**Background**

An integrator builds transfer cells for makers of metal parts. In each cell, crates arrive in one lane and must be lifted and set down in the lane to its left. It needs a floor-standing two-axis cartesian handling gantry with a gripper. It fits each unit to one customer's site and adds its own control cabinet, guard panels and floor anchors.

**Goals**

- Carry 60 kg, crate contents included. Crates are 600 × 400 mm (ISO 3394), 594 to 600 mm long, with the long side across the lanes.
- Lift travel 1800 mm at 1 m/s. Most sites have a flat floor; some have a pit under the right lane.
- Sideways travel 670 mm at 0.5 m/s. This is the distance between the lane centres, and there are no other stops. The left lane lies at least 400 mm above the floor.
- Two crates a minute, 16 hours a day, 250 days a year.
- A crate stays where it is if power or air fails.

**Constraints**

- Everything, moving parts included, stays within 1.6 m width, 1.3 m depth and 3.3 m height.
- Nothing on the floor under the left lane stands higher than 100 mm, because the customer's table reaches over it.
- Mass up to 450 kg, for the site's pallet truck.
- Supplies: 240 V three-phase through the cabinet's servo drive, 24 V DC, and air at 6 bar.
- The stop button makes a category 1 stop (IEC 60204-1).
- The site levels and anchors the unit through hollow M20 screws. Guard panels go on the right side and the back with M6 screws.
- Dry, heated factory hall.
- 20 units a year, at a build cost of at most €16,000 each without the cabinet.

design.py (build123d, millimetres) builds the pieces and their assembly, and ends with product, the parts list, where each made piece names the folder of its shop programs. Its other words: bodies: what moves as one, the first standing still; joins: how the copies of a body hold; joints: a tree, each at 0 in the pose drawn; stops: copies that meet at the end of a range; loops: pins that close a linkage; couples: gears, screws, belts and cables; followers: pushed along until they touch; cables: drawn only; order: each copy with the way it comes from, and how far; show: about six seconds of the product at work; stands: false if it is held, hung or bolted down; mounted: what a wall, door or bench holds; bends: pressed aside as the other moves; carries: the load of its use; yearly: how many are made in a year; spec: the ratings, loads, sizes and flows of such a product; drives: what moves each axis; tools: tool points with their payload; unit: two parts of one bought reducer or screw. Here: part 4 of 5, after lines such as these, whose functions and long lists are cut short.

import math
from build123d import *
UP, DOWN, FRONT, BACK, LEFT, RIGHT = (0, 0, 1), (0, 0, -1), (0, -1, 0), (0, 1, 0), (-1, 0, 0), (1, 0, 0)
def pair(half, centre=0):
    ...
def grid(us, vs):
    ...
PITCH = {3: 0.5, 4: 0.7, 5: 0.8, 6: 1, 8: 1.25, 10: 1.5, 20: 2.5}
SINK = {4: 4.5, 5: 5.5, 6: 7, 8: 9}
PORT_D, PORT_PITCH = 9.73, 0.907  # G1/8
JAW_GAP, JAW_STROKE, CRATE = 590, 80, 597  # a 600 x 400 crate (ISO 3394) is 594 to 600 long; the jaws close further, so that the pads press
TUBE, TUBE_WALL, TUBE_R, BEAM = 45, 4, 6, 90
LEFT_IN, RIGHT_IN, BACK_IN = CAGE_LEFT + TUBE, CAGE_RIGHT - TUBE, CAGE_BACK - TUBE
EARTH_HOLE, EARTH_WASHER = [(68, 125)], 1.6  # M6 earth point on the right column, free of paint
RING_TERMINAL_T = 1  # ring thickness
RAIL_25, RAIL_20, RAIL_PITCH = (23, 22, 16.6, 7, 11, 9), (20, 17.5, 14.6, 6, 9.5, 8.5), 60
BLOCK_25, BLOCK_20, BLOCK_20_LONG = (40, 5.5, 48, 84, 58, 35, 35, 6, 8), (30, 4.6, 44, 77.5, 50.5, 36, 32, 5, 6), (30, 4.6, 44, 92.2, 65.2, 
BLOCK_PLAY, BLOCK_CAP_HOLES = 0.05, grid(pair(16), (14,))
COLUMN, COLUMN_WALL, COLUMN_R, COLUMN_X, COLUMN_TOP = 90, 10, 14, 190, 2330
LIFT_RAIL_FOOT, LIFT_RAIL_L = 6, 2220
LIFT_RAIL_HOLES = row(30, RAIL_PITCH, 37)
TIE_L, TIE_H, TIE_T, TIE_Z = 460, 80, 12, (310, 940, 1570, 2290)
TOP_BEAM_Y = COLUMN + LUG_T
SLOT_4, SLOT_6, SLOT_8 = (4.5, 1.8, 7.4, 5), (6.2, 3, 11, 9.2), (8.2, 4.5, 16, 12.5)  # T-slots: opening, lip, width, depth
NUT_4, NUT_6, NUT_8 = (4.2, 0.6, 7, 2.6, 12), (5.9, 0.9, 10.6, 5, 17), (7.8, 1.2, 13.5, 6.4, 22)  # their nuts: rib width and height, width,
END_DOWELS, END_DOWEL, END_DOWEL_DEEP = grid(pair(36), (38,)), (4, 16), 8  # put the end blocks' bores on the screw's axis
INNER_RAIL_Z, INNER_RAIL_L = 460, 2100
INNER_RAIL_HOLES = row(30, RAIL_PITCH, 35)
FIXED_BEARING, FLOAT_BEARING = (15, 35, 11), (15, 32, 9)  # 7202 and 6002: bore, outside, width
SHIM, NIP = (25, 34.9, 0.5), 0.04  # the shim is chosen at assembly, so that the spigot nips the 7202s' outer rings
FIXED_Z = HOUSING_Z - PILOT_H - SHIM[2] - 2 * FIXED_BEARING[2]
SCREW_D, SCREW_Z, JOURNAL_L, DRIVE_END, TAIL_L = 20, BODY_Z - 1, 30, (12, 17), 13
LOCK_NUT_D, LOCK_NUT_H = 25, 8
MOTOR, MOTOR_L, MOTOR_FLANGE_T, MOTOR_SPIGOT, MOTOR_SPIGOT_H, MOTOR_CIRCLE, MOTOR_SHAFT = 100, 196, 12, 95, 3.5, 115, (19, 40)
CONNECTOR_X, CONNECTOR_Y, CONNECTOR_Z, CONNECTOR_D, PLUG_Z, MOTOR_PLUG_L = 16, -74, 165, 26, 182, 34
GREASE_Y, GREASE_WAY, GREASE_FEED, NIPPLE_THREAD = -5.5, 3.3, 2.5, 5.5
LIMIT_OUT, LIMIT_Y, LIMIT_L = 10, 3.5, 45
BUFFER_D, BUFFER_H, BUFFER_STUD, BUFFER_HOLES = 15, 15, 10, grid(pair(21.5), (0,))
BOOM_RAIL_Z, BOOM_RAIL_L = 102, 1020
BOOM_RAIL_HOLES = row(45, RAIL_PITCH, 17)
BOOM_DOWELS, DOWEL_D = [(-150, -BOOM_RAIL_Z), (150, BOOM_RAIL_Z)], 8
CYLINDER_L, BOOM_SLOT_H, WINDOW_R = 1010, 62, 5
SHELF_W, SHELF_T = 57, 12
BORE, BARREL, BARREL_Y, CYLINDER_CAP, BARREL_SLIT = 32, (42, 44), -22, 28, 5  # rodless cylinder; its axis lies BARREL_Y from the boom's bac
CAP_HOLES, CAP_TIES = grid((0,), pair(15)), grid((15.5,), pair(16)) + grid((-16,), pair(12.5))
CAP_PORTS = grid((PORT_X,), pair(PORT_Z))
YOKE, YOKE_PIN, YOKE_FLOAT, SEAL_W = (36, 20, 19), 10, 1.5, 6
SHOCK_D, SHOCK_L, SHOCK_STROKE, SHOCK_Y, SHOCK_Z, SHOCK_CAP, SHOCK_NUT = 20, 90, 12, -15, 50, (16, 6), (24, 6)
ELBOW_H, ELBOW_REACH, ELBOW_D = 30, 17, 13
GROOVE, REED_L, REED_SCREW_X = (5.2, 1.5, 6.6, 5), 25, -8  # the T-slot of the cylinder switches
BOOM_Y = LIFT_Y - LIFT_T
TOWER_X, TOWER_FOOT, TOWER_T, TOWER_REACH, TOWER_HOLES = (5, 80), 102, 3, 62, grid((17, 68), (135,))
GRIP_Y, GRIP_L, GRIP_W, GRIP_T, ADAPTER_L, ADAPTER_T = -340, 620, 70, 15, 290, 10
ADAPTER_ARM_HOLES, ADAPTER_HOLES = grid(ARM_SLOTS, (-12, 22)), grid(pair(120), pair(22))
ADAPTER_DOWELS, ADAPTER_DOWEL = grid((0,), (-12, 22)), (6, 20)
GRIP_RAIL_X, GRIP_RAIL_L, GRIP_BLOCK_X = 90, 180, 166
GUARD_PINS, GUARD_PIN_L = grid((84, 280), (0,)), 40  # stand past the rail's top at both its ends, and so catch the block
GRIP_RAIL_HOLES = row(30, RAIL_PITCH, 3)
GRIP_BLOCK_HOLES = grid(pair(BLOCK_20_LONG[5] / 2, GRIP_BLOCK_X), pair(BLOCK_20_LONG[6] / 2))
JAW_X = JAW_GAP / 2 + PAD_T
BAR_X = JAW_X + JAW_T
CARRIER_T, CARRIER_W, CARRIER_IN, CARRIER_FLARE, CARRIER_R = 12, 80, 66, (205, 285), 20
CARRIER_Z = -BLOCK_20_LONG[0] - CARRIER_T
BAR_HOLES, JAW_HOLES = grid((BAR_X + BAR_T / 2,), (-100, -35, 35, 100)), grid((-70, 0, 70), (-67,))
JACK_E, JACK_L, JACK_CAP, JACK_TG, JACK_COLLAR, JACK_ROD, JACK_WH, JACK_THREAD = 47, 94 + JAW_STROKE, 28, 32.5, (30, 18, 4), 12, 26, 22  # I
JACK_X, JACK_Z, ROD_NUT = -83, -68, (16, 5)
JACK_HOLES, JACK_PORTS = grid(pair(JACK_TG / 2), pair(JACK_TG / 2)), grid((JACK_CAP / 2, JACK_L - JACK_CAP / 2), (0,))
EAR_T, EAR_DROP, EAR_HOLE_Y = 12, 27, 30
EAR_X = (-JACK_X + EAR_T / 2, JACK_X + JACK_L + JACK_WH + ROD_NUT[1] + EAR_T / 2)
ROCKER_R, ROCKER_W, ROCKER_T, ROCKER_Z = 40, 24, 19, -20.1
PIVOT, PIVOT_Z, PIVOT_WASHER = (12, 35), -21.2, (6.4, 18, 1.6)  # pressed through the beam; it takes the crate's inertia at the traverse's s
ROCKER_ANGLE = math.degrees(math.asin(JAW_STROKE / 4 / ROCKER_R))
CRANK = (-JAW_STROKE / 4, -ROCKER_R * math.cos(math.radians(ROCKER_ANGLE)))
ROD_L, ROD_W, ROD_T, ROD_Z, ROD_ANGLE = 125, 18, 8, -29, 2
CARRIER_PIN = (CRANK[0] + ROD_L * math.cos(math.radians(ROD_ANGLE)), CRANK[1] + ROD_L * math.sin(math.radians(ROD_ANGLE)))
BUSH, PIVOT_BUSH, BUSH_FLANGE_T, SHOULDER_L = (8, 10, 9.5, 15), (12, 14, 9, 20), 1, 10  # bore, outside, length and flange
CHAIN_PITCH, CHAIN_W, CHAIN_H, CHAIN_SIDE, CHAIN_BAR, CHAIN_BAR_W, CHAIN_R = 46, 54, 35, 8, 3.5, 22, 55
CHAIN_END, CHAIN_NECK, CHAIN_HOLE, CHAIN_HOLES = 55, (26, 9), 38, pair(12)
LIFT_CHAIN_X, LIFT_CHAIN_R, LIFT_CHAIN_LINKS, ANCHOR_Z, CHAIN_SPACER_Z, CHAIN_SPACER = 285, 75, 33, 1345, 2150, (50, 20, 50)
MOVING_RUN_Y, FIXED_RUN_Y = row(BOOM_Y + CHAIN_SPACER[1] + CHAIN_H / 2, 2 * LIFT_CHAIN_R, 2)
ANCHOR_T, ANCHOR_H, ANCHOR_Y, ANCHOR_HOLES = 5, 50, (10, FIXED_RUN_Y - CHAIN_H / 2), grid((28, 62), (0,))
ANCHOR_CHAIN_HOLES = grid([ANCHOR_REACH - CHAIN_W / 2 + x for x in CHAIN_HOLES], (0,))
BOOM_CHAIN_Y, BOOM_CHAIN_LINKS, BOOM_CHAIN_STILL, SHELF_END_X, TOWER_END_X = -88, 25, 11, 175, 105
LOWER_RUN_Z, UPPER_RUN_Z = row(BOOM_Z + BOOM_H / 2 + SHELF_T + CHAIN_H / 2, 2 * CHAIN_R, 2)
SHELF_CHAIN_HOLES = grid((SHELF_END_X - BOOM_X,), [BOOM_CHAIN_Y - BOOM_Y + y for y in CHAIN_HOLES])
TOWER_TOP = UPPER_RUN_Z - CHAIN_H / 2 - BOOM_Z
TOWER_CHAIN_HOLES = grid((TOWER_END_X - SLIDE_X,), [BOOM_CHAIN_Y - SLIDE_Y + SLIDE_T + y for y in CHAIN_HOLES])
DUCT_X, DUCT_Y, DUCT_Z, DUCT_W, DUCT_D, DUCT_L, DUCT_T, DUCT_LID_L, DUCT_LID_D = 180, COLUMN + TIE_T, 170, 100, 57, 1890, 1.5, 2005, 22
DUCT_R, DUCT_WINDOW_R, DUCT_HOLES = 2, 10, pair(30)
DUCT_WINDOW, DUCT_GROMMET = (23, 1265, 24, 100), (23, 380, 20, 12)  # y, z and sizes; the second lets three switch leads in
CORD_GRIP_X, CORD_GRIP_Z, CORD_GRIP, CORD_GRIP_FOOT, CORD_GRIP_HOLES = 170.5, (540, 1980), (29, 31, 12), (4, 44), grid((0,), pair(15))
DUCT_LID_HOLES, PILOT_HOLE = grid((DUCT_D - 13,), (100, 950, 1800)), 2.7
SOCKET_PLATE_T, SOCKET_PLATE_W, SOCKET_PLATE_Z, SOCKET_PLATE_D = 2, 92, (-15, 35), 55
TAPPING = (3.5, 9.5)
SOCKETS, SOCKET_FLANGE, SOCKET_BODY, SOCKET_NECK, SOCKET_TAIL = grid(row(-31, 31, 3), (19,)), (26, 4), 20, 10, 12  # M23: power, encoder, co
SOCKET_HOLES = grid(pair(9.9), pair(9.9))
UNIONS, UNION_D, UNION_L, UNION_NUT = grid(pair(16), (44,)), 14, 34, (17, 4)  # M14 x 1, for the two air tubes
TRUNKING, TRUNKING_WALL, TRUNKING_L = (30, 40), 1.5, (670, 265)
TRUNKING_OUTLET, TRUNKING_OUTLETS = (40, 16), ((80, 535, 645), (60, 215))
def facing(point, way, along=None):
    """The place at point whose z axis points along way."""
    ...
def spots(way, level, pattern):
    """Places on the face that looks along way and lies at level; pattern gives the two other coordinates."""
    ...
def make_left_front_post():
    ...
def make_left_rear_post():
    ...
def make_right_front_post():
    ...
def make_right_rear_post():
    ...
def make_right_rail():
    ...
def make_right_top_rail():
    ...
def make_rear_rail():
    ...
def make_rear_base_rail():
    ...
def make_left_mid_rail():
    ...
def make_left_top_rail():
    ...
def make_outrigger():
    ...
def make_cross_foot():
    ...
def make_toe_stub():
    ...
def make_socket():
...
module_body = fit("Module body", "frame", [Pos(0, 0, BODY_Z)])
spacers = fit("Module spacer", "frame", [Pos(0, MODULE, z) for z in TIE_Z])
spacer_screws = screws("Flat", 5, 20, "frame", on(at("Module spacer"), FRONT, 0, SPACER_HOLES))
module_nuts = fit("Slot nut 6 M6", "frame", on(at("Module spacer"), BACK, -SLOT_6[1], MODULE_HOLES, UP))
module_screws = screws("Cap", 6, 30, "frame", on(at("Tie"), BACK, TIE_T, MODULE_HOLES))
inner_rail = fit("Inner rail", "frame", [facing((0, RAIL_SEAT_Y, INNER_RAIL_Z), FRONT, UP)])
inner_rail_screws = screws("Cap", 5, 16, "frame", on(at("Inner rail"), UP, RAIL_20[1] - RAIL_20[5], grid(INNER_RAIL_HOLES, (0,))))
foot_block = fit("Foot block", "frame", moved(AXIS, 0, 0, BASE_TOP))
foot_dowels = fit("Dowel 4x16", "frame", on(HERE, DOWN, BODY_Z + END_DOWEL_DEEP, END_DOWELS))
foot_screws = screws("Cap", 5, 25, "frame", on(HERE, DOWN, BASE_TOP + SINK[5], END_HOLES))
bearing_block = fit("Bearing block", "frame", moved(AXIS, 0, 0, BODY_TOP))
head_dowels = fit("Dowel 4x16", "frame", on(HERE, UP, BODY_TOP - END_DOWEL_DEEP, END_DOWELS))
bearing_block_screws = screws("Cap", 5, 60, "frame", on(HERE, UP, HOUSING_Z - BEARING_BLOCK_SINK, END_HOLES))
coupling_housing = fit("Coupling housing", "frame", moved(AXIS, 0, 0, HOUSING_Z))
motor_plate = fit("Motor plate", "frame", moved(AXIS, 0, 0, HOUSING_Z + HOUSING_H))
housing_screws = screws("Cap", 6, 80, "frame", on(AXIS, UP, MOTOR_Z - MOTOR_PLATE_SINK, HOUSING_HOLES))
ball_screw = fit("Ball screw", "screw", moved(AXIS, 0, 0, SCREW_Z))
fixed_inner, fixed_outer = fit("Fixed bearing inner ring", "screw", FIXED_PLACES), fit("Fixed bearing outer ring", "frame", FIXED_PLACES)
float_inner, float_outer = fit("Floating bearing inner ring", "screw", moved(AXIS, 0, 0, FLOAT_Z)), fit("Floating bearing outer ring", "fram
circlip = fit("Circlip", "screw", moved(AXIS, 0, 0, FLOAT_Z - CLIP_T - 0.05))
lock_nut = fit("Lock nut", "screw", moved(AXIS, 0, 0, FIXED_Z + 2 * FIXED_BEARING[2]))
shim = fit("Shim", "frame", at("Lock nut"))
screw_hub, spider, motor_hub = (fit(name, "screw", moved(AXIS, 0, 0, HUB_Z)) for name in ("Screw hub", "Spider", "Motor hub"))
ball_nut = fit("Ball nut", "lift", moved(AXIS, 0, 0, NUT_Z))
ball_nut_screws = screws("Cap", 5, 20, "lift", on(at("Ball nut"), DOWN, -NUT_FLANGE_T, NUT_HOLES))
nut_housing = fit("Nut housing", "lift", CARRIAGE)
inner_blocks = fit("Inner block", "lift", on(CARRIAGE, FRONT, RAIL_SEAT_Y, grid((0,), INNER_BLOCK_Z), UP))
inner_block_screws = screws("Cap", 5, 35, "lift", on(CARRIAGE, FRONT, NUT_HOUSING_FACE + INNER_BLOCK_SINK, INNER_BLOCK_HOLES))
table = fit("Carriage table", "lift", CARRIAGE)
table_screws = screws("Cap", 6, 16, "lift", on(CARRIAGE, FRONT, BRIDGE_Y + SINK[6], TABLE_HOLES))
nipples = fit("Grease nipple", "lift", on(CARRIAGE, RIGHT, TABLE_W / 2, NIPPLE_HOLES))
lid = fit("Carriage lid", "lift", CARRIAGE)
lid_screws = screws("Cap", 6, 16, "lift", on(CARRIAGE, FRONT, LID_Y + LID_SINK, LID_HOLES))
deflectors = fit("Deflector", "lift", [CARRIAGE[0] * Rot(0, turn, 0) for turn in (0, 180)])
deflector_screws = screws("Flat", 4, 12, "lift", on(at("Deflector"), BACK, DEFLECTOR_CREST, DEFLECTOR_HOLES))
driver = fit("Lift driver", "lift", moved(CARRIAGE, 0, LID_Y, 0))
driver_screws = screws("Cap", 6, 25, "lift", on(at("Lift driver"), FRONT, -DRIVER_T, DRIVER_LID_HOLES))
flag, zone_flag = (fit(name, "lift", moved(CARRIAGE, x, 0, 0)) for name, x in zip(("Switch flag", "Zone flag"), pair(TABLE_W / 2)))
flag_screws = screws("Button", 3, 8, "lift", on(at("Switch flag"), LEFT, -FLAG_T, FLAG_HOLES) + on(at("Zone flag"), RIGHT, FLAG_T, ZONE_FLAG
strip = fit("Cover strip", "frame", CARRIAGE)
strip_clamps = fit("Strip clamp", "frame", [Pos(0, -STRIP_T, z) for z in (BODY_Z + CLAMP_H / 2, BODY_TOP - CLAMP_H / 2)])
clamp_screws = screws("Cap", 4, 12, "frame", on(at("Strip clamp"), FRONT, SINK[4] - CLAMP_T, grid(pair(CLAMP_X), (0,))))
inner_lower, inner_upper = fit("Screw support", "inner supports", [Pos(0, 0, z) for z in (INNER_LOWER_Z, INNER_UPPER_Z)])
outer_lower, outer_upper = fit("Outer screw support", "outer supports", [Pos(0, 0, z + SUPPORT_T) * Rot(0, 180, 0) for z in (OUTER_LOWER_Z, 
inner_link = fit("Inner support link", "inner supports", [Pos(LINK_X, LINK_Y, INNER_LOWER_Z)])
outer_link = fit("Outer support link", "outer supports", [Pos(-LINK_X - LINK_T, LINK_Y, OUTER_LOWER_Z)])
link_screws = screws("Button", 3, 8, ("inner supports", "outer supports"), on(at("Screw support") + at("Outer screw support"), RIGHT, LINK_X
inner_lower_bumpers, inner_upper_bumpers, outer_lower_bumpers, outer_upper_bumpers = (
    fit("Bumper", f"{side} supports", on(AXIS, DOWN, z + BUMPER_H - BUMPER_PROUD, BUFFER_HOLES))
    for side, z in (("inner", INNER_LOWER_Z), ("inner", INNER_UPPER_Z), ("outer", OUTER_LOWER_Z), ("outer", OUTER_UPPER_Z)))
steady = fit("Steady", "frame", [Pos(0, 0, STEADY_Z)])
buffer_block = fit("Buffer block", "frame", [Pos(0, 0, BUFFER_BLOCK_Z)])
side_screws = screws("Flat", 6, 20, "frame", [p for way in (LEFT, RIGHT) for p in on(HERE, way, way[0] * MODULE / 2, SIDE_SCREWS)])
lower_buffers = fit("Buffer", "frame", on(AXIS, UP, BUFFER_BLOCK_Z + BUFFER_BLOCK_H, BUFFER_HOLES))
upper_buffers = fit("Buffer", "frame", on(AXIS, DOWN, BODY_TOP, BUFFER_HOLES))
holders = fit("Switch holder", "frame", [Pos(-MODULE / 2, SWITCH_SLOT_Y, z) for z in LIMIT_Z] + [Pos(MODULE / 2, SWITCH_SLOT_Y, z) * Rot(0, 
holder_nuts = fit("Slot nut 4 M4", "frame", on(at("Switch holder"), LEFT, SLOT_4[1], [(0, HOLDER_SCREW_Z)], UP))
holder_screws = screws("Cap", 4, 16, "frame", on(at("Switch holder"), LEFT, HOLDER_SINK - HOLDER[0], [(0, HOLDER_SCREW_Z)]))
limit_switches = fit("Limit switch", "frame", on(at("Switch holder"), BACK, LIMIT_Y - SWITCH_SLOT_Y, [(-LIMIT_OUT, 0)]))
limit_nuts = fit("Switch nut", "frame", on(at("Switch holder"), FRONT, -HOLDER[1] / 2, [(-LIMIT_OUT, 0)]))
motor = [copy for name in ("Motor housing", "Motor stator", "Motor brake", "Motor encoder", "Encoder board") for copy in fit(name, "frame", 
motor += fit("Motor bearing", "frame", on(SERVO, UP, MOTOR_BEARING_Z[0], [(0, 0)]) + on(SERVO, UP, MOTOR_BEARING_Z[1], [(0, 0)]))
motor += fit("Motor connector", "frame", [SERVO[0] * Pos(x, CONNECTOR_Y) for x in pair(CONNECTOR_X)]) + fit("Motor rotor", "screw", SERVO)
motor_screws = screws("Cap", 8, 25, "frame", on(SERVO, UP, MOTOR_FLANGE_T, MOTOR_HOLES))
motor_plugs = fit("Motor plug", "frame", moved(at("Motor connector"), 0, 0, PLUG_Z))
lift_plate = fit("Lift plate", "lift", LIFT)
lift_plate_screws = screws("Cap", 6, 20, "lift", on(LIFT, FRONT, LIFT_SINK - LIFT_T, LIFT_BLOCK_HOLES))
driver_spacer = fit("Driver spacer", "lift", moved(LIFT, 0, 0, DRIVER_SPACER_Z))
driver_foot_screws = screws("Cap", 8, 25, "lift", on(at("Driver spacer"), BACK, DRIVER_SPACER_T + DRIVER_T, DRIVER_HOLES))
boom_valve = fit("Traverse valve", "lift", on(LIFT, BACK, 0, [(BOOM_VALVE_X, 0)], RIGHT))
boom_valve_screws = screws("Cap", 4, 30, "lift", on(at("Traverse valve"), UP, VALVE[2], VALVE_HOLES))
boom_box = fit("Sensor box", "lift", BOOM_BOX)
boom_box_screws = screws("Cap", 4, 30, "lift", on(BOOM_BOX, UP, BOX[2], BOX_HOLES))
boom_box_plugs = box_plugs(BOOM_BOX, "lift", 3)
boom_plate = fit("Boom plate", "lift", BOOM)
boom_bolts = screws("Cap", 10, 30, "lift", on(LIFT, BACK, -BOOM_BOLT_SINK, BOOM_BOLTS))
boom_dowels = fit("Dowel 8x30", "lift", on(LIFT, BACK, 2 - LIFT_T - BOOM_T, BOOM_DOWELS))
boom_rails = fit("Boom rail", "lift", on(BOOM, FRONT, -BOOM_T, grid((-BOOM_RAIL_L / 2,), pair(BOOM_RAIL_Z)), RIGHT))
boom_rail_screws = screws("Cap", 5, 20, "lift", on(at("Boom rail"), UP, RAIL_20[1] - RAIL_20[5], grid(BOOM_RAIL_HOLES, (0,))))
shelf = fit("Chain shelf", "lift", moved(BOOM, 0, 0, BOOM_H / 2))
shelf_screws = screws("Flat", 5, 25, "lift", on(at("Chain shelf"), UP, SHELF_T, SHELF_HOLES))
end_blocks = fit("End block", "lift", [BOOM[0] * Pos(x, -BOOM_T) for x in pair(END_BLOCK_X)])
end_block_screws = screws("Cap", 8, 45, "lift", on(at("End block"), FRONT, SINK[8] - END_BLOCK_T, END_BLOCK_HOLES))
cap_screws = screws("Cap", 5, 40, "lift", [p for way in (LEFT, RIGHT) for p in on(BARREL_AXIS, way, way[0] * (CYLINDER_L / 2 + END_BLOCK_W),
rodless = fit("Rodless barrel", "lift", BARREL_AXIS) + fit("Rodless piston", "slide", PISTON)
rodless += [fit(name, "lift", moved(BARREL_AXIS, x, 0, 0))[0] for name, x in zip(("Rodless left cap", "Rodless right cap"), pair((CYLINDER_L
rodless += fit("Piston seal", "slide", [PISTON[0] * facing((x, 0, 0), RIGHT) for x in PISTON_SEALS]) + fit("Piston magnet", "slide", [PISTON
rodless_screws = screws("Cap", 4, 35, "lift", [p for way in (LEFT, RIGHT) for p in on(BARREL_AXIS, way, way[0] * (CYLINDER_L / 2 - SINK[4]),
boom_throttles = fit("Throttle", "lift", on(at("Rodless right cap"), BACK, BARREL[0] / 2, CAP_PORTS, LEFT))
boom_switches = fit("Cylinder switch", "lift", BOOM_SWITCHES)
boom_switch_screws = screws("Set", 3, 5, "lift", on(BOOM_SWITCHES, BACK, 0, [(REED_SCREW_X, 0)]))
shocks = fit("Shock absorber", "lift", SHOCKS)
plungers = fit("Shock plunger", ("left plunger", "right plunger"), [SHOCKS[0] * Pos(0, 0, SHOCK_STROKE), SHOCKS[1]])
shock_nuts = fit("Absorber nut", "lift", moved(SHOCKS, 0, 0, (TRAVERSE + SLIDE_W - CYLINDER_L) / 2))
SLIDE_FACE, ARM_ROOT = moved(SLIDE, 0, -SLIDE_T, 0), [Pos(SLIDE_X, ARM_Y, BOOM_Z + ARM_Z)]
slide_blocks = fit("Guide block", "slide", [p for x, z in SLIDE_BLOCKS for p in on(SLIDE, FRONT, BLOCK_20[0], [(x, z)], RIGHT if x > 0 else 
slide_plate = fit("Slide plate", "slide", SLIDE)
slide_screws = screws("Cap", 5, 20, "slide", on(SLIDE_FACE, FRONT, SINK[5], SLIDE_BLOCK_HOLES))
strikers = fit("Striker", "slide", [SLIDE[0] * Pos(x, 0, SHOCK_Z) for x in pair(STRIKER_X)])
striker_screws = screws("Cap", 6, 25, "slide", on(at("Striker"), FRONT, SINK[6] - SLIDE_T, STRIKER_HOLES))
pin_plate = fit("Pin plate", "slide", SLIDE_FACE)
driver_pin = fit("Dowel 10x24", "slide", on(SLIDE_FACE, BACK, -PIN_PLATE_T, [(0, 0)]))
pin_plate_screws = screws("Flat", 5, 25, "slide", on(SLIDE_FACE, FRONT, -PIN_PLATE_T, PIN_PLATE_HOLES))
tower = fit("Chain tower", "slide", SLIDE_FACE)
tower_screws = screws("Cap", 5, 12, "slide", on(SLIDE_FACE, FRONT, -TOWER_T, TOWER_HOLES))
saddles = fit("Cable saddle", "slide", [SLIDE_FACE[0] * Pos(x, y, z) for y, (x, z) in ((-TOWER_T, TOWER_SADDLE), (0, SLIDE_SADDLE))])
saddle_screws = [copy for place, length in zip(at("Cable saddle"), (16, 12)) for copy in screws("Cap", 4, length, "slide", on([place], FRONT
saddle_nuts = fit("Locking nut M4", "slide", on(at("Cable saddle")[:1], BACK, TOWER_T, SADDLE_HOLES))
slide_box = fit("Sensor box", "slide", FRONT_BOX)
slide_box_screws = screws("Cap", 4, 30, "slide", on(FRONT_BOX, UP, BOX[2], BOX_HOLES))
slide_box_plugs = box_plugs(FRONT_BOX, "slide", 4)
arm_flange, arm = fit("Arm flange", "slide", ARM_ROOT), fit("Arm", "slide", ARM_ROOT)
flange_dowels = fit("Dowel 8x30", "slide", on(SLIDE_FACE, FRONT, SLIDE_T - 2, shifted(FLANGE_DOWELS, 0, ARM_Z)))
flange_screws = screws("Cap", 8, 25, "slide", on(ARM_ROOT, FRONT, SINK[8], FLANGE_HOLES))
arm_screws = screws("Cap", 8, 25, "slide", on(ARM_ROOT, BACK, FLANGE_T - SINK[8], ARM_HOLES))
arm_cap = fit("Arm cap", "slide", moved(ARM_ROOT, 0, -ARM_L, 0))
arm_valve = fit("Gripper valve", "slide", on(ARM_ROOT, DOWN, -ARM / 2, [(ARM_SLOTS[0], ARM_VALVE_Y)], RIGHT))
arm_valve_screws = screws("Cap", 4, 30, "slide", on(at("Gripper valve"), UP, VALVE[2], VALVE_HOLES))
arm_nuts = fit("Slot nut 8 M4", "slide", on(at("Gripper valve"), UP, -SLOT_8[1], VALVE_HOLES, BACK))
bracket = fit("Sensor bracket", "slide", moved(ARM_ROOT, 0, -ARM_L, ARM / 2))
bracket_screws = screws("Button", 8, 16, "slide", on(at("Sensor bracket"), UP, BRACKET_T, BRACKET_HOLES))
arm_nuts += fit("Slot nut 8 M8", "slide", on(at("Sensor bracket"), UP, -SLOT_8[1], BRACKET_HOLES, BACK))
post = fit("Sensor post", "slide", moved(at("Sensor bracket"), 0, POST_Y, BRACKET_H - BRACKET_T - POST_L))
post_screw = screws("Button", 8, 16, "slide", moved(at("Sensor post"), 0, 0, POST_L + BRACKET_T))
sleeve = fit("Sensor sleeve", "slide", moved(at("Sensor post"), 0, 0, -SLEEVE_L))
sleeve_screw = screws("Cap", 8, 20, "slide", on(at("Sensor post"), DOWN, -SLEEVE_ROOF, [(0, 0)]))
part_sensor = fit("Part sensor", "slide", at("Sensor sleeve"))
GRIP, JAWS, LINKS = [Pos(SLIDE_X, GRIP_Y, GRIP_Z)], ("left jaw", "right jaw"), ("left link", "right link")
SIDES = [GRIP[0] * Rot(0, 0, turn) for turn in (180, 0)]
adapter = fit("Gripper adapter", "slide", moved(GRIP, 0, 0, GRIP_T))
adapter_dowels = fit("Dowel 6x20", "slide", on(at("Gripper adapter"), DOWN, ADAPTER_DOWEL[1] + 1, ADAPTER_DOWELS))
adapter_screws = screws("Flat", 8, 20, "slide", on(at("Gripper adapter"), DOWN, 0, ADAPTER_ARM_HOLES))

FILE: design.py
arm_nuts += fit("Slot nut 8 M8", "slide", on(at("Gripper adapter"), DOWN, ADAPTER_T + SLOT_8[1], ADAPTER_ARM_HOLES, BACK))
grip_beam = fit("Gripper beam", "slide", GRIP)
grip_beam_screws = screws("Flat", 8, 20, "slide", on(at("Gripper adapter"), UP, ADAPTER_T, ADAPTER_HOLES))
grip_rails = fit("Gripper rail", "slide", on(SIDES, DOWN, 0, [(GRIP_RAIL_X, 0)], RIGHT))
grip_rail_screws = screws("Cap", 5, 20, "slide", on(at("Gripper rail"), UP, RAIL_20[1] - RAIL_20[5], grid(GRIP_RAIL_HOLES, (0,))))
guard_pins = fit("Dowel 8x40", "slide", on(SIDES, DOWN, GRIP_T - 2, GUARD_PINS))
jaw_blocks = fit("Jaw block", JAWS, on(SIDES, DOWN, 0, [(GRIP_BLOCK_X, 0)], RIGHT))
block_caps = fit("Jaw block cap", JAWS, [place * Rot(0, 0, turn) for place in at("Jaw block") for turn in (0, 180)])
block_cap_screws = screws("Button", 3, 20, JAWS, on(at("Jaw block cap"), RIGHT, BLOCK_20_LONG[3] / 2, BLOCK_CAP_HOLES))
carriers = fit("Jaw carrier", JAWS, moved(SIDES, 0, 0, CARRIER_Z))
carrier_screws = screws("Cap", 5, 12, JAWS, on(at("Jaw carrier"), DOWN, SINK[5], GRIP_BLOCK_HOLES))
ears = [fit(name, body, [side * Pos(x, 0, JACK_Z)])[0] for name, body, side, x in zip(("Cylinder ear", "Rod ear"), JAWS, SIDES, EAR_X)]
ear_screws = screws("Flat", 6, 25, JAWS, [p for side, x in zip(SIDES, EAR_X) for p in on([side], UP, CARRIER_Z + CARRIER_T, grid((x,), pair(EAR_HOLE_Y)))])
bars = fit("Jaw bar", JAWS, moved(SIDES, BAR_X, 0, CARRIER_Z))
bar_screws = screws("Button", 6, 25, JAWS, on(at("Jaw carrier"), UP, CARRIER_T, BAR_HOLES))
jaws, pads = fit("Jaw", JAWS, moved(SIDES, JAW_X, 0, 0)), fit("Jaw pad", JAWS, moved(SIDES, JAW_X, 0, 0))
jaw_screws = screws("Button", 6, 12, JAWS, on(at("Jaw"), LEFT, 0, JAW_HOLES))
JACK_REAR = moved(GRIP, JACK_X, 0, JACK_Z)
jack = fit("Jaw cylinder", "left jaw", JACK_REAR) + fit("Jaw piston", "right jaw", JACK_REAR)
jack_screws = screws("Cap", 6, 25, "left jaw", on(JACK_REAR, LEFT, -EAR_T, JACK_HOLES))
rod_nuts = fit("Rod nut", "right jaw", [p for x in (-EAR_T / 2 - ROD_NUT[1], EAR_T / 2) for p in on(GRIP, RIGHT, EAR_X[1] + x, [(0, JACK_Z)])])
JACK_ELBOWS = on(JACK_REAR, BACK, JACK_E / 2, JACK_PORTS, UP)
jack_throttles = fit("Throttle", "left jaw", JACK_ELBOWS[:1]) + fit("Check throttle", "left jaw", JACK_ELBOWS[1:])  # locks the closing air in until the opening line is under pressure
pilot_tee = fit("Pilot tee", "left jaw", on(JACK_ELBOWS[:1], RIGHT, ELBOW_REACH, [(0, ELBOW_H)], BACK))
JACK_SWITCHES = [JACK_REAR[0] * Pos((JACK_L - JAW_STROKE) / 2 + gap - JAW_GAP, 0, 1 - JACK_E / 2) * Rot(0, 0, turn) * Rot(-90, 0, 0)
                 for gap, turn in ((CRATE, 0), (JAW_GAP + JAW_STROKE, 180))]  # crate gripped, jaws open
jack_switches = fit("Cylinder switch", "left jaw", JACK_SWITCHES)
jack_switch_screws = screws("Set", 3, 5, "left jaw", on(JACK_SWITCHES, BACK, 0, [(REED_SCREW_X, 0)]))
rocker = fit("Rocker", "rocker", [GRIP[0] * Pos(0, 0, ROCKER_Z) * Rot(0, 0, -ROCKER_ANGLE)])
rocker_bushes = fit("Pivot bush", "rocker", on(at("Rocker"), UP, 0, CENTRE) + on(at("Rocker"), DOWN, ROCKER_T, CENTRE))
pivot = fit("Pivot pin", "slide", moved(GRIP, 0, 0, PIVOT_Z))
pivot_washer = fit("Pivot washer", "slide", on(GRIP, DOWN, PIVOT_Z, CENTRE))
pivot_screw = screws("Cap", 6, 12, "slide", moved(at("Pivot washer"), 0, 0, PIVOT_WASHER[2]))
links = fit("Jaw link", LINKS, [side * Pos(*CRANK, ROD_Z) * Rot(0, 0, ROD_ANGLE) for side in SIDES])
link_bushes = fit("Bush", LINKS, on(at("Jaw link"), UP, 0, grid((0, ROD_L), (0,))))  # their flanges lie on the screw's head and on the carrier
crank_screws = fit("Shoulder screw", "rocker", on(SIDES, DOWN, ROCKER_Z, [CRANK]))
carrier_pins = fit("Dowel 8x30", JAWS, on(SIDES, UP, CARRIER_Z + 1, [CARRIER_PIN]))

# ---- Energy chains, duct and connector
DUCT = [Pos(DUCT_X, DUCT_Y, DUCT_Z)]

chain_spacer = fit("Chain spacer", "lift", [Pos(LIFT_CHAIN_X, BOOM_Y, CHAIN_SPACER_Z)])
lift_chain = Chain("lift", ("frame", "lift"), facing((LIFT_CHAIN_X, FIXED_RUN_Y, ANCHOR_Z - CHAIN_HOLE), FRONT, DOWN), LIFT_CHAIN_LINKS, LIFT_CHAIN_R, ANCHOR_Z - CHAIN_SPACER_Z, end_turn=180)
lift_chain_screws = screws("Cap", 5, 35, "lift", on(at("Chain spacer"), BACK, CHAIN_SPACER[1] + CHAIN_BAR, grid(CHAIN_HOLES, (0,))))
anchor = fit("Chain anchor", "frame", [Pos(COLUMN_X + COLUMN / 2, 0, ANCHOR_Z)])
anchor_screws = screws("Cap", 6, 16, "frame", on(at("Chain anchor"), RIGHT, ANCHOR_T, ANCHOR_HOLES))
lift_chain_screws += screws("Cap", 5, 10, "frame", on(at("Chain anchor"), BACK, ANCHOR_Y[1] + CHAIN_BAR, ANCHOR_CHAIN_HOLES))
boom_chain = Chain("traverse", ("lift", "slide"), facing((SHELF_END_X - CHAIN_HOLE, BOOM_CHAIN_Y, LOWER_RUN_Z), UP, LEFT), BOOM_CHAIN_LINKS, CHAIN_R, SHELF_END_X - TOWER_END_X, BOOM_CHAIN_STILL)
boom_chain_screws = screws("Cap", 5, 12, "lift", on(at("Chain shelf"), UP, SHELF_T + CHAIN_BAR, SHELF_CHAIN_HOLES))
boom_chain_screws += screws("Cap", 5, 16, "slide", on(SLIDE_FACE, UP, TOWER_TOP + CHAIN_BAR, TOWER_CHAIN_HOLES))
boom_chain_nuts = fit("Locking nut M5", "slide", on(SLIDE_FACE, DOWN, TOWER_TOP - TOWER_T, TOWER_CHAIN_HOLES))
duct, duct_lid = fit("Duct", "frame", DUCT), fit("Duct lid", "frame", DUCT)
grommet = fit("Grommet", "frame", on(DUCT, LEFT, (DUCT_T - DUCT_W) / 2, [DUCT_GROMMET[:2]]))
edge_trim = fit("Edge trim", "frame", on(DUCT, RIGHT, (DUCT_W - DUCT_T) / 2, [DUCT_WINDOW[:2]], BACK))
cord_grips = fit("Cord grip", "frame", [Pos(CORD_GRIP_X, DUCT_Y + DUCT_T, z) for z in CORD_GRIP_Z])
cord_grip_screws = fit("Tapping screw", "frame", on(at("Cord grip"), BACK, CORD_GRIP_FOOT[0], CORD_GRIP_HOLES))
EARTH = on(HERE, RIGHT, COLUMN_X + COLUMN / 2, EARTH_HOLE, BACK)
earth_washer = fit("Earth washer", "frame", EARTH)
earth_terminal = [fit(name, "frame", moved(EARTH, 0, 0, EARTH_WASHER))[0] for name in ("Earth terminal", "Earth terminal sleeve")]
earth_screw = screws("Cap", 6, 12, "frame", moved(EARTH, 0, 0, EARTH_WASHER + RING_TERMINAL_T))
socket_plate = fit("Socket plate", "frame", [Pos(DUCT_X, DUCT_Y + DUCT_T, TIE_Z[0])])
duct_screws = screws("Button", 5, 12, "frame", on(at("Socket plate"), BACK, SOCKET_PLATE_T, grid(DUCT_HOLES, (0,))))
duct_screws += screws("Button", 5, 12, "frame", on(DUCT, BACK, DUCT_T, grid(DUCT_HOLES, [z - DUCT_Z for z in TIE_Z[1:3]])))
duct_lid_screws = fit("Tapping screw", "frame", [p for way in (LEFT, RIGHT) for p in on(DUCT, way, way[0] * (DUCT_W / 2 + DUCT_T), DUCT_LID_HOLES)])
PANEL = moved(at("Socket plate"), 0, 0, SOCKET_PLATE_Z[1])
base_sockets = fit("Base socket", "frame", on(PANEL, UP, -SOCKET_PLATE_T, SOCKETS))
socket_screws = screws("Button", 3, 8, "frame", on(at("Base socket"), UP, SOCKET_PLATE_T, SOCKET_HOLES))
base_plugs = fit("Base plug", "frame", on(at("Base socket"), DOWN, -SOCKET_NECK, CENTRE))
unions = fit("Air union", "frame", on(PANEL, UP, 0, UNIONS))
union_nuts = fit("Union nut", "frame", on(PANEL, DOWN, -SOCKET_PLATE_T, UNIONS))
TRUNKING_Y = TOP_BEAM_Y + BEAM + TRUNKING[0] / 2
trunking = fit("Long trunking", "frame", [Pos(LEFT_IN, TRUNKING_Y, TOP_Z)])
trunking += fit("Short trunking", "frame", [Pos(LEFT_IN + TRUNKING[0] / 2, TRUNKING_Y + TRUNKING[0] / 2, TOP_Z) * Rot(0, 0, 90)])


def copies(name, piece):
    return [place * piece for place in PLACES[name]]


def fasteners(name):
    kind, size, length = FASTENERS[name]
    return copies(name, {"Cap screw": make_cap_screw, "Button screw": make_button_screw, "Flat screw": make_flat_screw, "Set screw": make_set_screw}[kind](size, length))


if __name__ == "__main__":
    assembly = Compound(children=[
        *copies("Foot plate", make_foot_plate()),  # Foot plate
        *copies("Left front post", make_left_front_post()),  # Left front post
        *copies("Left rear post", make_left_rear_post()),  # Left rear post
        *copies("Right front post", make_right_front_post()),  # Right front post
        *copies("Right rear post", make_right_rear_post()),  # Right rear post
        *copies("Rear base rail", make_rear_base_rail()),  # Rear base rail
        *copies("Rear rail", make_rear_rail()),  # Rear rail
        *copies("Right rail", make_right_rail()),  # Right rail
        *copies("Right top rail", make_right_top_rail()),  # Right top rail
        *copies("Left mid rail", make_left_mid_rail()),  # Left mid rail
        *copies("Left top rail", make_left_top_rail()),  # Left top rail
        *copies("Outrigger", make_outrigger()),  # Outrigger
        *copies("Cross foot", make_cross_foot()),  # Cross foot
        *copies("Toe stub", make_toe_stub()),  # Toe stub
        *copies("Toe socket", make_toe_socket()),  # Toe socket
        *copies("Knee stub", make_knee_stub()),  # Knee stub
        *copies("Socket", make_socket()),  # Socket
        *copies("Mid stub", make_mid_stub()),  # Mid stub
        *copies("Beam", make_beam()),  # Beam
        *copies("Column lug", make_column_lug()),  # Column lug
        *copies("Tube plug", make_tube_plug()),  # Tube plug
        *copies("Left column", make_left_column()),  # Left column
        *copies("Right column", make_right_column()),  # Right column
        *copies("Tie", make_tie()),  # Tie
        *copies("Lift rail", make_rail(RAIL_25, LIFT_RAIL_L, LIFT_RAIL_HOLES)),  # Lift rail
        *copies("Lift block", make_guide_block(RAIL_25, BLOCK_25)),  # Lift block
        *copies("Module body", make_module_body()),  # Module body
        *copies("Module spacer", make_module_spacer()),  # Module spacer
        *copies("Slot nut 6 M6", make_slot_nut(NUT_6, SLOT_6, 6)),  # Slot nut 6 M6
        *copies("Inner rail", make_rail(RAIL_20, INNER_RAIL_L, INNER_RAIL_HOLES)),  # Inner rail
        *copies("Foot block", make_foot_block()),  # Foot block
        *copies("Bearing block", make_bearing_block()),  # Bearing block
        *copies("Dowel 4x16", make_dowel(*END_DOWEL)),  # Dowel 4x16
        *copies("Coupling housing", make_coupling_housing()),  # Coupling housing
        *copies("Motor plate", make_motor_plate()),  # Motor plate
        *copies("Ball screw", make_ball_screw()),  # Ball screw
        *copies("Fixed bearing inner ring", make_inner_ring(FIXED_BEARING)),  # Fixed bearing inner ring
        *copies("Fixed bearing outer ring", make_outer_ring(FIXED_BEARING)),  # Fixed bearing outer ring
        *copies("Floating bearing inner ring", make_inner_ring(FLOAT_BEARING)),  # Floating bearing inner ring
        *copies("Floating bearing outer ring", make_outer_ring(FLOAT_BEARING)),  # Floating bearing outer ring
        *copies("Circlip", make_circlip()),  # Circlip
        *copies("Lock nut", make_lock_nut()),  # Lock nut
        *copies("Shim", make_washer(*SHIM)),  # Shim
        *copies("Screw hub", make_coupling_hub(DRIVE_END[0])),  # Screw hub
        *copies("Spider", make_spider()),  # Spider
        *copies("Motor hub", make_coupling_hub(MOTOR_SHAFT[0], upper=True)),  # Motor hub
        *copies("Ball nut", make_ball_nut()),  # Ball nut
        *copies("Nut housing", make_nut_housing()),  # Nut housing
        *copies("Inner block", make_guide_block(RAIL_20, BLOCK_20, top_ports=True)),  # Inner block
        *copies("Guide block", make_guide_block(RAIL_20, BLOCK_20)),  # Guide block
        *copies("Carriage table", make_carriage_table()),  # Carriage table
        *copies("Grease nipple", make_grease_nipple()),  # Grease nipple
        *copies("Carriage lid", make_carriage_lid()),  # Carriage lid
        *copies("Deflector", make_deflector()),  # Deflector
        *copies("Lift driver", make_lift_driver()),  # Lift driver
        *copies("Driver spacer", make_driver_spacer()),  # Driver spacer
        *copies("Switch flag", make_switch_flag()),  # Switch flag
        *copies("Zone flag", make_zone_flag()),  # Zone flag
        *copies("Cover strip", make_cover_strip()),  # Cover strip
        *copies("Strip clamp", make_strip_clamp()),  # Strip clamp
        *copies("Screw support", make_screw_support()),  # Screw support
        *copies("Outer screw support", make_outer_screw_support()),  # Outer screw support
        *copies("Bumper", make_bumper()),  # Bumper
        *copies("Inner support link", make_inner_support_link()),  # Inner support link
        *copies("Outer support link", make_outer_support_link()),  # Outer support link
        *copies("Steady", make_steady()),  # Steady
        *copies("Buffer block", make_buffer_block()),  # Buffer block
        *copies("Buffer", make_buffer()),  # Buffer
        *copies("Switch holder", make_switch_holder()),  # Switch holder
        *copies("Slot nut 4 M4", make_slot_nut(NUT_4, SLOT_4, 4)),  # Slot nut 4 M4
        *copies("Limit switch", make_limit_switch()),  # Limit switch
        *copies("Switch nut", make_nut(8, 13, 4)),  # Switch nut
        *copies("Motor housing", make_motor_housing()),  # Motor housing
        *copies("Motor stator", make_motor_stator()),  # Motor stator
        *copies("Motor brake", make_motor_brake()),  # Motor brake
        *copies("Motor encoder", make_motor_encoder()),  # Motor encoder
        *copies("Encoder board", make_encoder_board()),  # Encoder board
        *copies("Motor bearing", make_motor_bearing()),  # Motor bearing
        *copies("Motor connector", make_motor_connector()),  # Motor connector
        *copies("Motor rotor", make_motor_rotor()),  # Motor rotor
        *copies("Motor plug", make_motor_plug()),  # Motor plug
        *copies("Lift plate", make_lift_plate()),  # Lift plate
        *copies("Traverse valve", make_valve()),  # Traverse valve
        *copies("Sensor box", make_sensor_box()),  # Sensor box
        *copies("Sensor plug", make_sensor_plug()),  # Sensor plug
        *copies("Trunk plug", make_trunk_plug()),  # Trunk plug
        *copies("Boom plate", make_boom_plate()),  # Boom plate
        *copies("Dowel 8x30", make_dowel(DOWEL_D, 30)),  # Dowel 8x30
        *copies("Boom rail", make_rail(RAIL_20, BOOM_RAIL_L, BOOM_RAIL_HOLES)),  # Boom rail
        *copies("Chain shelf", make_chain_shelf()),  # Chain shelf
        *copies("End block", make_end_block()),  # End block
        *copies("Rodless barrel", make_rodless_barrel()),  # Rodless barrel
        *copies("Rodless piston", make_rodless_piston()),  # Rodless piston
        *copies("Rodless left cap", make_rodless_cap(-1)),  # Rodless left cap
        *copies("Rodless right cap", make_rodless_cap(1)),  # Rodless right cap
        *copies("Piston seal", make_piston_ring(BORE + 1)),  # Piston seal
        *copies("Piston magnet", make_piston_ring(BORE - 0.4)),  # Piston magnet
        *copies("Throttle", make_throttle()),  # Throttle
        *copies("Check throttle", make_throttle(check=True)),  # Check throttle
        *copies("Pilot tee", make_pilot_tee()),  # Pilot tee
        *copies("Cylinder switch", make_cylinder_switch()),  # Cylinder switch
        *copies("Shock absorber", make_shock_body()),  # Shock absorber
        *copies("Shock plunger", make_shock_plunger()),  # Shock plunger
        *copies("Absorber nut", make_nut(SHOCK_D, *SHOCK_NUT)),  # Absorber nut

        *copies("Slide plate", make_slide_plate()),  # Slide plate
        *copies("Striker", make_striker()),  # Striker
        *copies("Pin plate", make_pin_plate()),  # Pin plate
        *copies("Dowel 10x24", make_dowel(YOKE_PIN, 24)),  # Dowel 10x24
        *copies("Chain tower", make_chain_tower()),  # Chain tower
        *copies("Cable saddle", make_cable_saddle()),  # Cable saddle
        *copies("Locking nut M4", make_nut(4, 7, 5)),  # Locking nut M4
        *copies("Arm flange", make_arm_flange()),  # Arm flange
        *copies("Arm", make_arm()),  # Arm
        *copies("Arm cap", make_arm_cap()),  # Arm cap
        *copies("Gripper valve", make_valve()),  # Gripper valve
        *copies("Slot nut 8 M4", make_slot_nut(NUT_8, SLOT_8, 4)),  # Slot nut 8 M4
        *copies("Sensor bracket", make_sensor_bracket()),  # Sensor bracket
        *copies("Slot nut 8 M8", make_slot_nut(NUT_8, SLOT_8, 8)),  # Slot nut 8 M8
        *copies("Sensor post", make_sensor_post()),  # Sensor post
        *copies("Sensor sleeve", make_sensor_sleeve()),  # Sensor sleeve
        *copies("Part sensor", make_part_sensor()),  # Part sensor
        *copies("Gripper adapter", make_gripper_adapter()),  # Gripper adapter
        *copies("Dowel 6x20", make_dowel(*ADAPTER_DOWEL)),  # Dowel 6x20
        *copies("Gripper beam", make_gripper_beam()),  # Gripper beam
        *copies("Gripper rail", make_rail(RAIL_20, GRIP_RAIL_L, GRIP_RAIL_HOLES)),  # Gripper rail
        *copies("Jaw block", make_guide_block(RAIL_20, BLOCK_20_LONG, caps=False)),  # Jaw block
        *copies("Jaw block cap", make_block_cap()),  # Jaw block cap
        *copies("Jaw carrier", make_jaw_carrier()),  # Jaw carrier
        *copies("Cylinder ear", make_cylinder_ear()),  # Cylinder ear
        *copies("Rod ear", make_rod_ear()),  # Rod ear
        *copies("Jaw bar", make_jaw_bar()),  # Jaw bar
        *copies("Jaw", make_jaw()),  # Jaw
        *copies("Jaw pad", make_jaw_pad()),  # Jaw pad
        *copies("Jaw cylinder", make_jaw_cylinder()),  # Jaw cylinder
        *copies("Jaw piston", make_jaw_piston()),  # Jaw piston
        *copies("Rod nut", make_nut(10, *ROD_NUT)),  # Rod nut
        *copies("Rocker", make_rocker()),  # Rocker
        *copies("Pivot bush", make_bush(PIVOT_BUSH)),  # Pivot bush
        *copies("Pivot pin", make_pivot_pin()),  # Pivot pin
        *copies("Pivot washer", make_washer(*PIVOT_WASHER)),  # Pivot washer
        *copies("Bush", make_bush(BUSH)),  # Bush
        *copies("Shoulder screw", make_shoulder_screw()),  # Shoulder screw
        *copies("Jaw link", make_jaw_link()),  # Jaw link
        *copies("Dowel 8x40", make_dowel(DOWEL_D, GUARD_PIN_L)),  # Dowel 8x40
        *copies("Chain spacer", make_chain_spacer()),  # Chain spacer
        *copies("Chain end link", make_chain_end()),  # Chain end link
        *copies("Outer chain link", make_chain_link(outer=True)),  # Outer chain link
        *copies("Inner chain link", make_chain_link(outer=False)),  # Inner chain link
        *copies("Chain anchor", make_chain_anchor()),  # Chain anchor
        *copies("Locking nut M5", make_nut(5, 8, 6.2)),  # Locking nut M5
        *copies("Duct", make_duct()),  # Duct
        *copies("Duct lid", make_duct_lid()),  # Duct lid
        *copies("Grommet", make_grommet()),  # Grommet
        *copies("Edge trim", make_edge_trim()),  # Edge trim
        *copies("Cord grip", make_cord_grip()),  # Cord grip
        *copies("Tapping screw", make_button_screw(*TAPPING, head=6.6, high=2.9)),  # Tapping screw
        *copies("Earth washer", make_washer(6.4, 12, EARTH_WASHER)),  # Earth washer
        *copies("Earth terminal", make_ring_terminal_terminal()),  # Earth terminal
        *copies("Earth terminal sleeve", make_ring_terminal_sleeve()),  # Earth terminal sleeve
        *copies("Socket plate", make_socket_plate()),  # Socket plate
        *copies("Base socket", make_base_socket()),  # Base socket
        *copies("Base plug", make_motor_plug()),  # Base plug
        *copies("Air union", make_air_union()),  # Air union
        *copies("Union nut", make_nut(UNION_D, *UNION_NUT)),  # Union nut
        *copies("Long trunking", make_trunking(TRUNKING_L[0], TRUNKING_OUTLETS[0])),  # Long trunking
        *copies("Short trunking", make_trunking(TRUNKING_L[1], TRUNKING_OUTLETS[1])),  # Short trunking
        *fasteners("Button screw M3x8"),  # Button screw M3x8
        *fasteners("Button screw M3x20"),  # Button screw M3x20
        *fasteners("Button screw M5x12"),  # Button screw M5x12
        *fasteners("Button screw M6x12"),  # Button screw M6x12
        *fasteners("Button screw M6x25"),  # Button screw M6x25
        *fasteners("Button screw M8x16"),  # Button screw M8x16
        *fasteners("Cap screw M4x12"),  # Cap screw M4x12
        *fasteners("Cap screw M4x16"),  # Cap screw M4x16
        *fasteners("Cap screw M4x30"),  # Cap screw M4x30
        *fasteners("Cap screw M4x35"),  # Cap screw M4x35
        *fasteners("Cap screw M5x10"),  # Cap screw M5x10
        *fasteners("Cap screw M5x12"),  # Cap screw M5x12
        *fasteners("Cap screw M5x16"),  # Cap screw M5x16
        *fasteners("Cap screw M5x20"),  # Cap screw M5x20
        *fasteners("Cap screw M5x25"),  # Cap screw M5x25
        *fasteners("Cap screw M5x35"),  # Cap screw M5x35
        *fasteners("Cap screw M5x40"),  # Cap screw M5x40
        *fasteners("Cap screw M5x60"),  # Cap screw M5x60
        *fasteners("Cap screw M6x12"),  # Cap screw M6x12
        *fasteners("Cap screw M6x16"),  # Cap screw M6x16
        *fasteners("Cap screw M6x20"),  # Cap screw M6x20
        *fasteners("Cap screw M6x25"),  # Cap screw M6x25
        *fasteners("Cap screw M6x30"),  # Cap screw M6x30
        *fasteners("Cap screw M6x80"),  # Cap screw M6x80
        *fasteners("Cap screw M8x16"),  # Cap screw M8x16
        *fasteners("Cap screw M8x20"),  # Cap screw M8x20
        *fasteners("Cap screw M8x25"),  # Cap screw M8x25
        *fasteners("Cap screw M8x45"),  # Cap screw M8x45
        *fasteners("Cap screw M10x25"),  # Cap screw M10x25
        *fasteners("Cap screw M10x30"),  # Cap screw M10x30
        *fasteners("Flat screw M4x12"),  # Flat screw M4x12
        *fasteners("Flat screw M5x20"),  # Flat screw M5x20
        *fasteners("Flat screw M5x25"),  # Flat screw M5x25
        *fasteners("Flat screw M6x20"),  # Flat screw M6x20
        *fasteners("Flat screw M6x25"),  # Flat screw M6x25
        *fasteners("Flat screw M8x20"),  # Flat screw M8x20
        *fasteners("Set screw M3x5"),  # Set screw M3x5
    ])


# ======== Product ========
STEEL, ALUMINIUM, PROFILE, SHEET_ALUMINIUM = "mild steel S235", "aluminium 6061-T6", "aluminium 6063-T6", "aluminium 5052-H32"
FRAME_PAINT, COLUMN_PAINT, ANODISED, BLACK = "#dfe2e6 paint", "#4c4d55 paint", "anodised aluminium", "black plastic"


def made(material, finish, *names):
    return {name: {"folder": name.lower().replace(" ", "_"), "material": material, "finish": finish} for name in names}


def bought(what, material, finish, grams, threads=()):
    return {"bought": what, "material": material, "finish": finish, "grams": grams, "threads": list(threads)}


def thread(way, level, pattern, d, depth, pitch=None, male=False):
    return [{"male": male, "d": d, "pitch": pitch or PITCH[d], "from": list(spot.position), "to": list(spot.position - Vector(way) * depth)} for spot in spots(way, level, pattern)]


def block_threads(size):
    return thread(UP, size[0], grid(pair(size[5] / 2), pair(size[6] / 2)), size[7], size[8])


def slot_nut(width, nut, size):
    return bought(f"slot nut with spring ball for slot {width}, M{size}", "steel", "zinc steel", round(nut[2] * nut[3] * nut[4] * 0.007), thread(UP, nut[1], [(0, 0)], size, nut[1] + nut[3]))


SERVO_MOTOR = "servo motor BMH1002, 240 V 1.9 kW 3500 rpm, 24 V holding brake 5.5 N m, multi-turn encoder, thermal protector (PTC)"
BALL_SCREW = "ball screw and nut 20 x 20, thread 2546 long, 11.1 kN"
COUPLING = "jaw coupling size 19, clamp hubs 12 and 19, 17 N m"
RODLESS = "rodless air cylinder 32 x 670, magnetic piston, 483 N at 6 bar"
JAW_CYLINDER = f"ISO air cylinder 32 x {JAW_STROKE}, magnetic piston, 483 N at 6 bar"
ABSORBER = "hydraulic shock absorber M20 x 1.5, stroke 12, 41 J"
JAW_BLOCK = "profile rail carriage 20, long, 21.2 kN"
ENERGY_CHAIN = "energy chain 38 x 28 inside, pitch 46, bend radius 55, end links with strain relief combs"
RING_TERMINAL = "crimp ring terminal M6, yellow, 4-6 mm2"
FIXED = "angular contact ball bearing 7202-2RS, sealed and greased for life, 15 x 35 x 11"

PIECES = {
    **made(STEEL, FRAME_PAINT, *dict.fromkeys(copy.rsplit("-", 1)[0] for copy in WELDS)),
    **made("structural steel S355", COLUMN_PAINT, "Left column", "Right column"),
    **made(STEEL, COLUMN_PAINT, "Tie"),
    **made(PROFILE, ANODISED, "Module body", "Arm", "Sensor post"),
    **made(ALUMINIUM, ANODISED, "Module spacer", "Foot block", "Bearing block", "Coupling housing", "Motor plate", "Nut housing", "Carriage table", "Carriage lid", "Driver spacer", "Buffer block", "Switch holder",
           "Lift plate", "Boom plate", "Chain shelf", "End block", "Slide plate", "Pin plate", "Arm flange", "Sensor sleeve", "Jaw carrier", "Cylinder ear", "Rod ear", "Jaw bar", "Jaw link", "Chain spacer"),
    **made(STEEL, "blackened steel", "Gripper adapter"),
    **made("steel C45", "blackened steel", "Gripper beam", "Striker", "Rocker"),
    **made("acetal (POM)", "white plastic", "Screw support", "Outer screw support", "Steady"),
    **made("PA12", BLACK, "Deflector", "Strip clamp", "Cord grip"),
    **made("PA12", "white plastic", "Cable saddle"),
    **made("stainless steel 304", "stainless steel", "Inner support link", "Outer support link", "Jaw"),
    **made("rubber NBR", "#303032 rubber", "Jaw pad"),
    **made(SHEET_ALUMINIUM, ANODISED, "Chain tower", "Sensor bracket"),
    **made(STEEL, "zinc steel", "Chain anchor"),
    **made("structural steel S355", "zinc steel", "Lift driver"),
    **made("galvanised steel DX51D", "zinc steel", "Switch flag", "Zone flag", "Duct", "Duct lid", "Socket plate"),
    **{name: {"bought": f"{STANDARDS[kind]} M{size}x{length}", "finish": "zinc steel"} for name, (kind, size, length) in FASTENERS.items()},
    **{f"Dowel {size}": {"bought": f"ISO2338 {size}"} for size in ("4x16", "6x20", "8x30", "8x40", "10x24")},
    "Tapping screw": {"bought": "TAPPING 3.5x9.5"},
    "Switch nut": {"bought": "ISO4035 M8x1"},
    "Rod nut": {"bought": "ISO4035 M10x1.25"},
    **{f"Locking nut M{size}": {"bought": f"ISO10511 M{size}"} for size in (4, 5)},
    "Earth washer": {"bought": "ISO7089 M6"},
    "Earth terminal": bought(RING_TERMINAL, "copper, tinned", "tin", 1.87),
    "Earth terminal sleeve": bought(RING_TERMINAL, "pvc", "yellow plastic", 0.19),
    "Floating bearing inner ring": {"bought": "BEARING 6002"},
    "Floating bearing outer ring": {"bought": "BEARING 6002"},
    "Fixed bearing inner ring": bought(FIXED, "bearing steel", "ground steel", 16),
    "Fixed bearing outer ring": bought(FIXED, "bearing steel", "ground steel", 30),
    "Slot nut 4 M4": slot_nut(4, NUT_4, 4),
    "Slot nut 6 M6": slot_nut(6, NUT_6, 6),
    "Slot nut 8 M4": slot_nut(8, NUT_8, 4),
    "Slot nut 8 M8": slot_nut(8, NUT_8, 8),
    "Tube plug": bought("square tube plug 45 x 45", "LDPE", BLACK, 9),
    "Arm cap": bought("end cap for profile 90 x 90", "PA6", BLACK, 45),
    "Lift rail": bought(f"profile rail 25, {LIFT_RAIL_L} long", "bearing steel", "ground steel", round(3.21 * LIFT_RAIL_L)),
    **{name: bought(f"profile rail 20, {length} long", "bearing steel", "ground steel", round(2.21 * length)) for name, length in (("Inner rail", INNER_RAIL_L), ("Boom rail", BOOM_RAIL_L), ("Gripper rail", GRIP_RAIL_L))},
    "Lift block": bought("profile rail carriage 25, standard, 26.5 kN", "bearing steel", "ground steel", 510, block_threads(BLOCK_25)),
    "Guide block": bought("profile rail carriage 20, standard, 17.8 kN", "bearing steel", "ground steel", 300, block_threads(BLOCK_20)),
    "Inner block": bought("profile rail carriage 20, standard, greased through its top, 17.8 kN", "bearing steel", "ground steel", 300, block_threads(BLOCK_20)),
    "Jaw block": bought(JAW_BLOCK, "bearing steel", "ground steel", 360, block_threads(BLOCK_20_LONG) + [t for way in (LEFT, RIGHT) for t in thread(way, way[0] * BLOCK_20_LONG[4] / 2, BLOCK_CAP_HOLES, 3, 9)]),
    "Jaw block cap": bought(JAW_BLOCK, "acetal (POM)", "#1f7a55 plastic", 15),
    "Ball screw": bought(BALL_SCREW, "bearing steel", "bright steel", 5900, thread(UP, FIXED_Z + JOURNAL_L - SCREW_Z, CENTRE, FIXED_BEARING[0], LOCK_NUT_H + 1, 1, male=True)),
    "Ball nut": bought(BALL_SCREW, "bearing steel", "grey steel", 382),
    "Lock nut": bought("bearing lock nut M15 x 1, self-locking", "steel", "blackened steel", 17, thread(UP, LOCK_NUT_H, CENTRE, FIXED_BEARING[0], LOCK_NUT_H, 1)),
    "Shim": bought("shim ring 25 x 35, DIN 988, 0.3 to 0.8 as measured", "steel", "bright steel", 2),
    "Grease nipple": bought("grease nipple DIN 71412 A, M6 x 1", "steel", "zinc steel", 3, thread(DOWN, -NIPPLE_THREAD, CENTRE, 6, NIPPLE_THREAD, male=True)),
    "Circlip": {**bought("shaft circlip DIN 471 15 x 1, groove 14.3 x 1.1", "spring steel", "blackened steel", 1), "flexible": True},
    "Screw hub": bought(COUPLING, "aluminium", "aluminium", 65),
    "Motor hub": bought(COUPLING, "aluminium", "aluminium", 58),
    "Spider": bought(COUPLING, "TPU", "red plastic", 9),
    "Cover strip": {**bought("stainless cover strip 45 x 0.2, sold by the metre", "stainless spring steel 301", "#17171a paint", 176), "flexible": True},
    "Buffer": bought("stop buffer 15 x 15, polyurethane 90 Shore A, M4 stud 10 mm", "polyurethane rubber", "black rubber", 6, thread(DOWN, -BUFFER_STUD, CENTRE, 4, BUFFER_STUD, male=True)),
    "Bumper": bought("rubber stop buffer 10 x 10, NBR 55 Shore A, M4 stud 10 mm", "rubber NBR", "black rubber", 2, thread(DOWN, -BUFFER_STUD, CENTRE, 4, BUFFER_STUD, male=True)),
    "Limit switch": bought("inductive proximity limit switch M8 x 1, senses at 2.5 mm, 24 V, PNP, normally closed", "stainless steel", "stainless steel", 14, thread(UP, LIMIT_L - 6, CENTRE, 8, LIMIT_L - 6.5, 1, male=True)),
    "Motor housing": bought(SERVO_MOTOR, "aluminium", "#1d1d20 paint", 2150),
    "Motor stator": bought(SERVO_MOTOR, "electrical steel", "copper", 2200),
    "Motor rotor": bought(SERVO_MOTOR, "steel", "bright steel", 1480),
    "Motor bearing": bought(SERVO_MOTOR, "bearing steel", "ground steel", 105),
    "Motor brake": bought(SERVO_MOTOR, "steel", "blackened steel", 750),
    "Motor encoder": bought(SERVO_MOTOR, "aluminium", "aluminium", 70),
    "Encoder board": bought(SERVO_MOTOR, "FR4", "green plastic", 8),
    "Motor connector": bought(SERVO_MOTOR, "zinc", "nickel", 85, thread(UP, PLUG_Z + 8, CENTRE, 23, 8, 1, male=True)),
    **{name: bought(f"circular plug M23 with coupling nut, keyed, {poles}", "zinc", "nickel", 60, thread(DOWN, 0, CENTRE, 23, 8.5, 1))
       for name, poles in (("Motor plug", "power 8-pole 30 A or encoder 12-pole"), ("Base plug", "power 8-pole 30 A, encoder 12-pole or control 19-pole"))},
    "Rodless barrel": bought(RODLESS, "aluminium", ANODISED, 2450, thread(LEFT, CYLINDER_CAP - CYLINDER_L / 2, CAP_TIES, 4, 14) + thread(RIGHT, CYLINDER_L / 2 - CYLINDER_CAP, CAP_TIES, 4, 14)),
    "Rodless left cap": bought(RODLESS, "aluminium", "#2f86c8 paint", 130, thread(LEFT, -CYLINDER_CAP / 2, CAP_HOLES, 5, 13)),
    "Rodless right cap": bought(RODLESS, "aluminium", "#2f86c8 paint", 130, thread(RIGHT, CYLINDER_CAP / 2, CAP_HOLES, 5, 13) + thread(BACK, BARREL[0] / 2, CAP_PORTS, PORT_D, 8, PORT_PITCH)),
    "Rodless piston": bought(RODLESS, "aluminium", "aluminium", 480),
    "Piston seal": bought(RODLESS, "polyurethane rubber", "blue rubber", 3),
    "Piston magnet": bought(RODLESS, "ferrite", "dark grey plastic", 8),
    "Shock absorber": bought(ABSORBER, "steel", "blackened steel", 165, thread(UP, 0, CENTRE, SHOCK_D, SHOCK_L, 1.5, male=True)),
    "Shock plunger": bought(ABSORBER, "steel", "chrome", 17),
    "Absorber nut": bought("thin nut M20 x 1.5, 24 across flats", "steel", "blackened steel", 9, thread(UP, SHOCK_NUT[1], CENTRE, SHOCK_D, SHOCK_NUT[1], 1.5)),
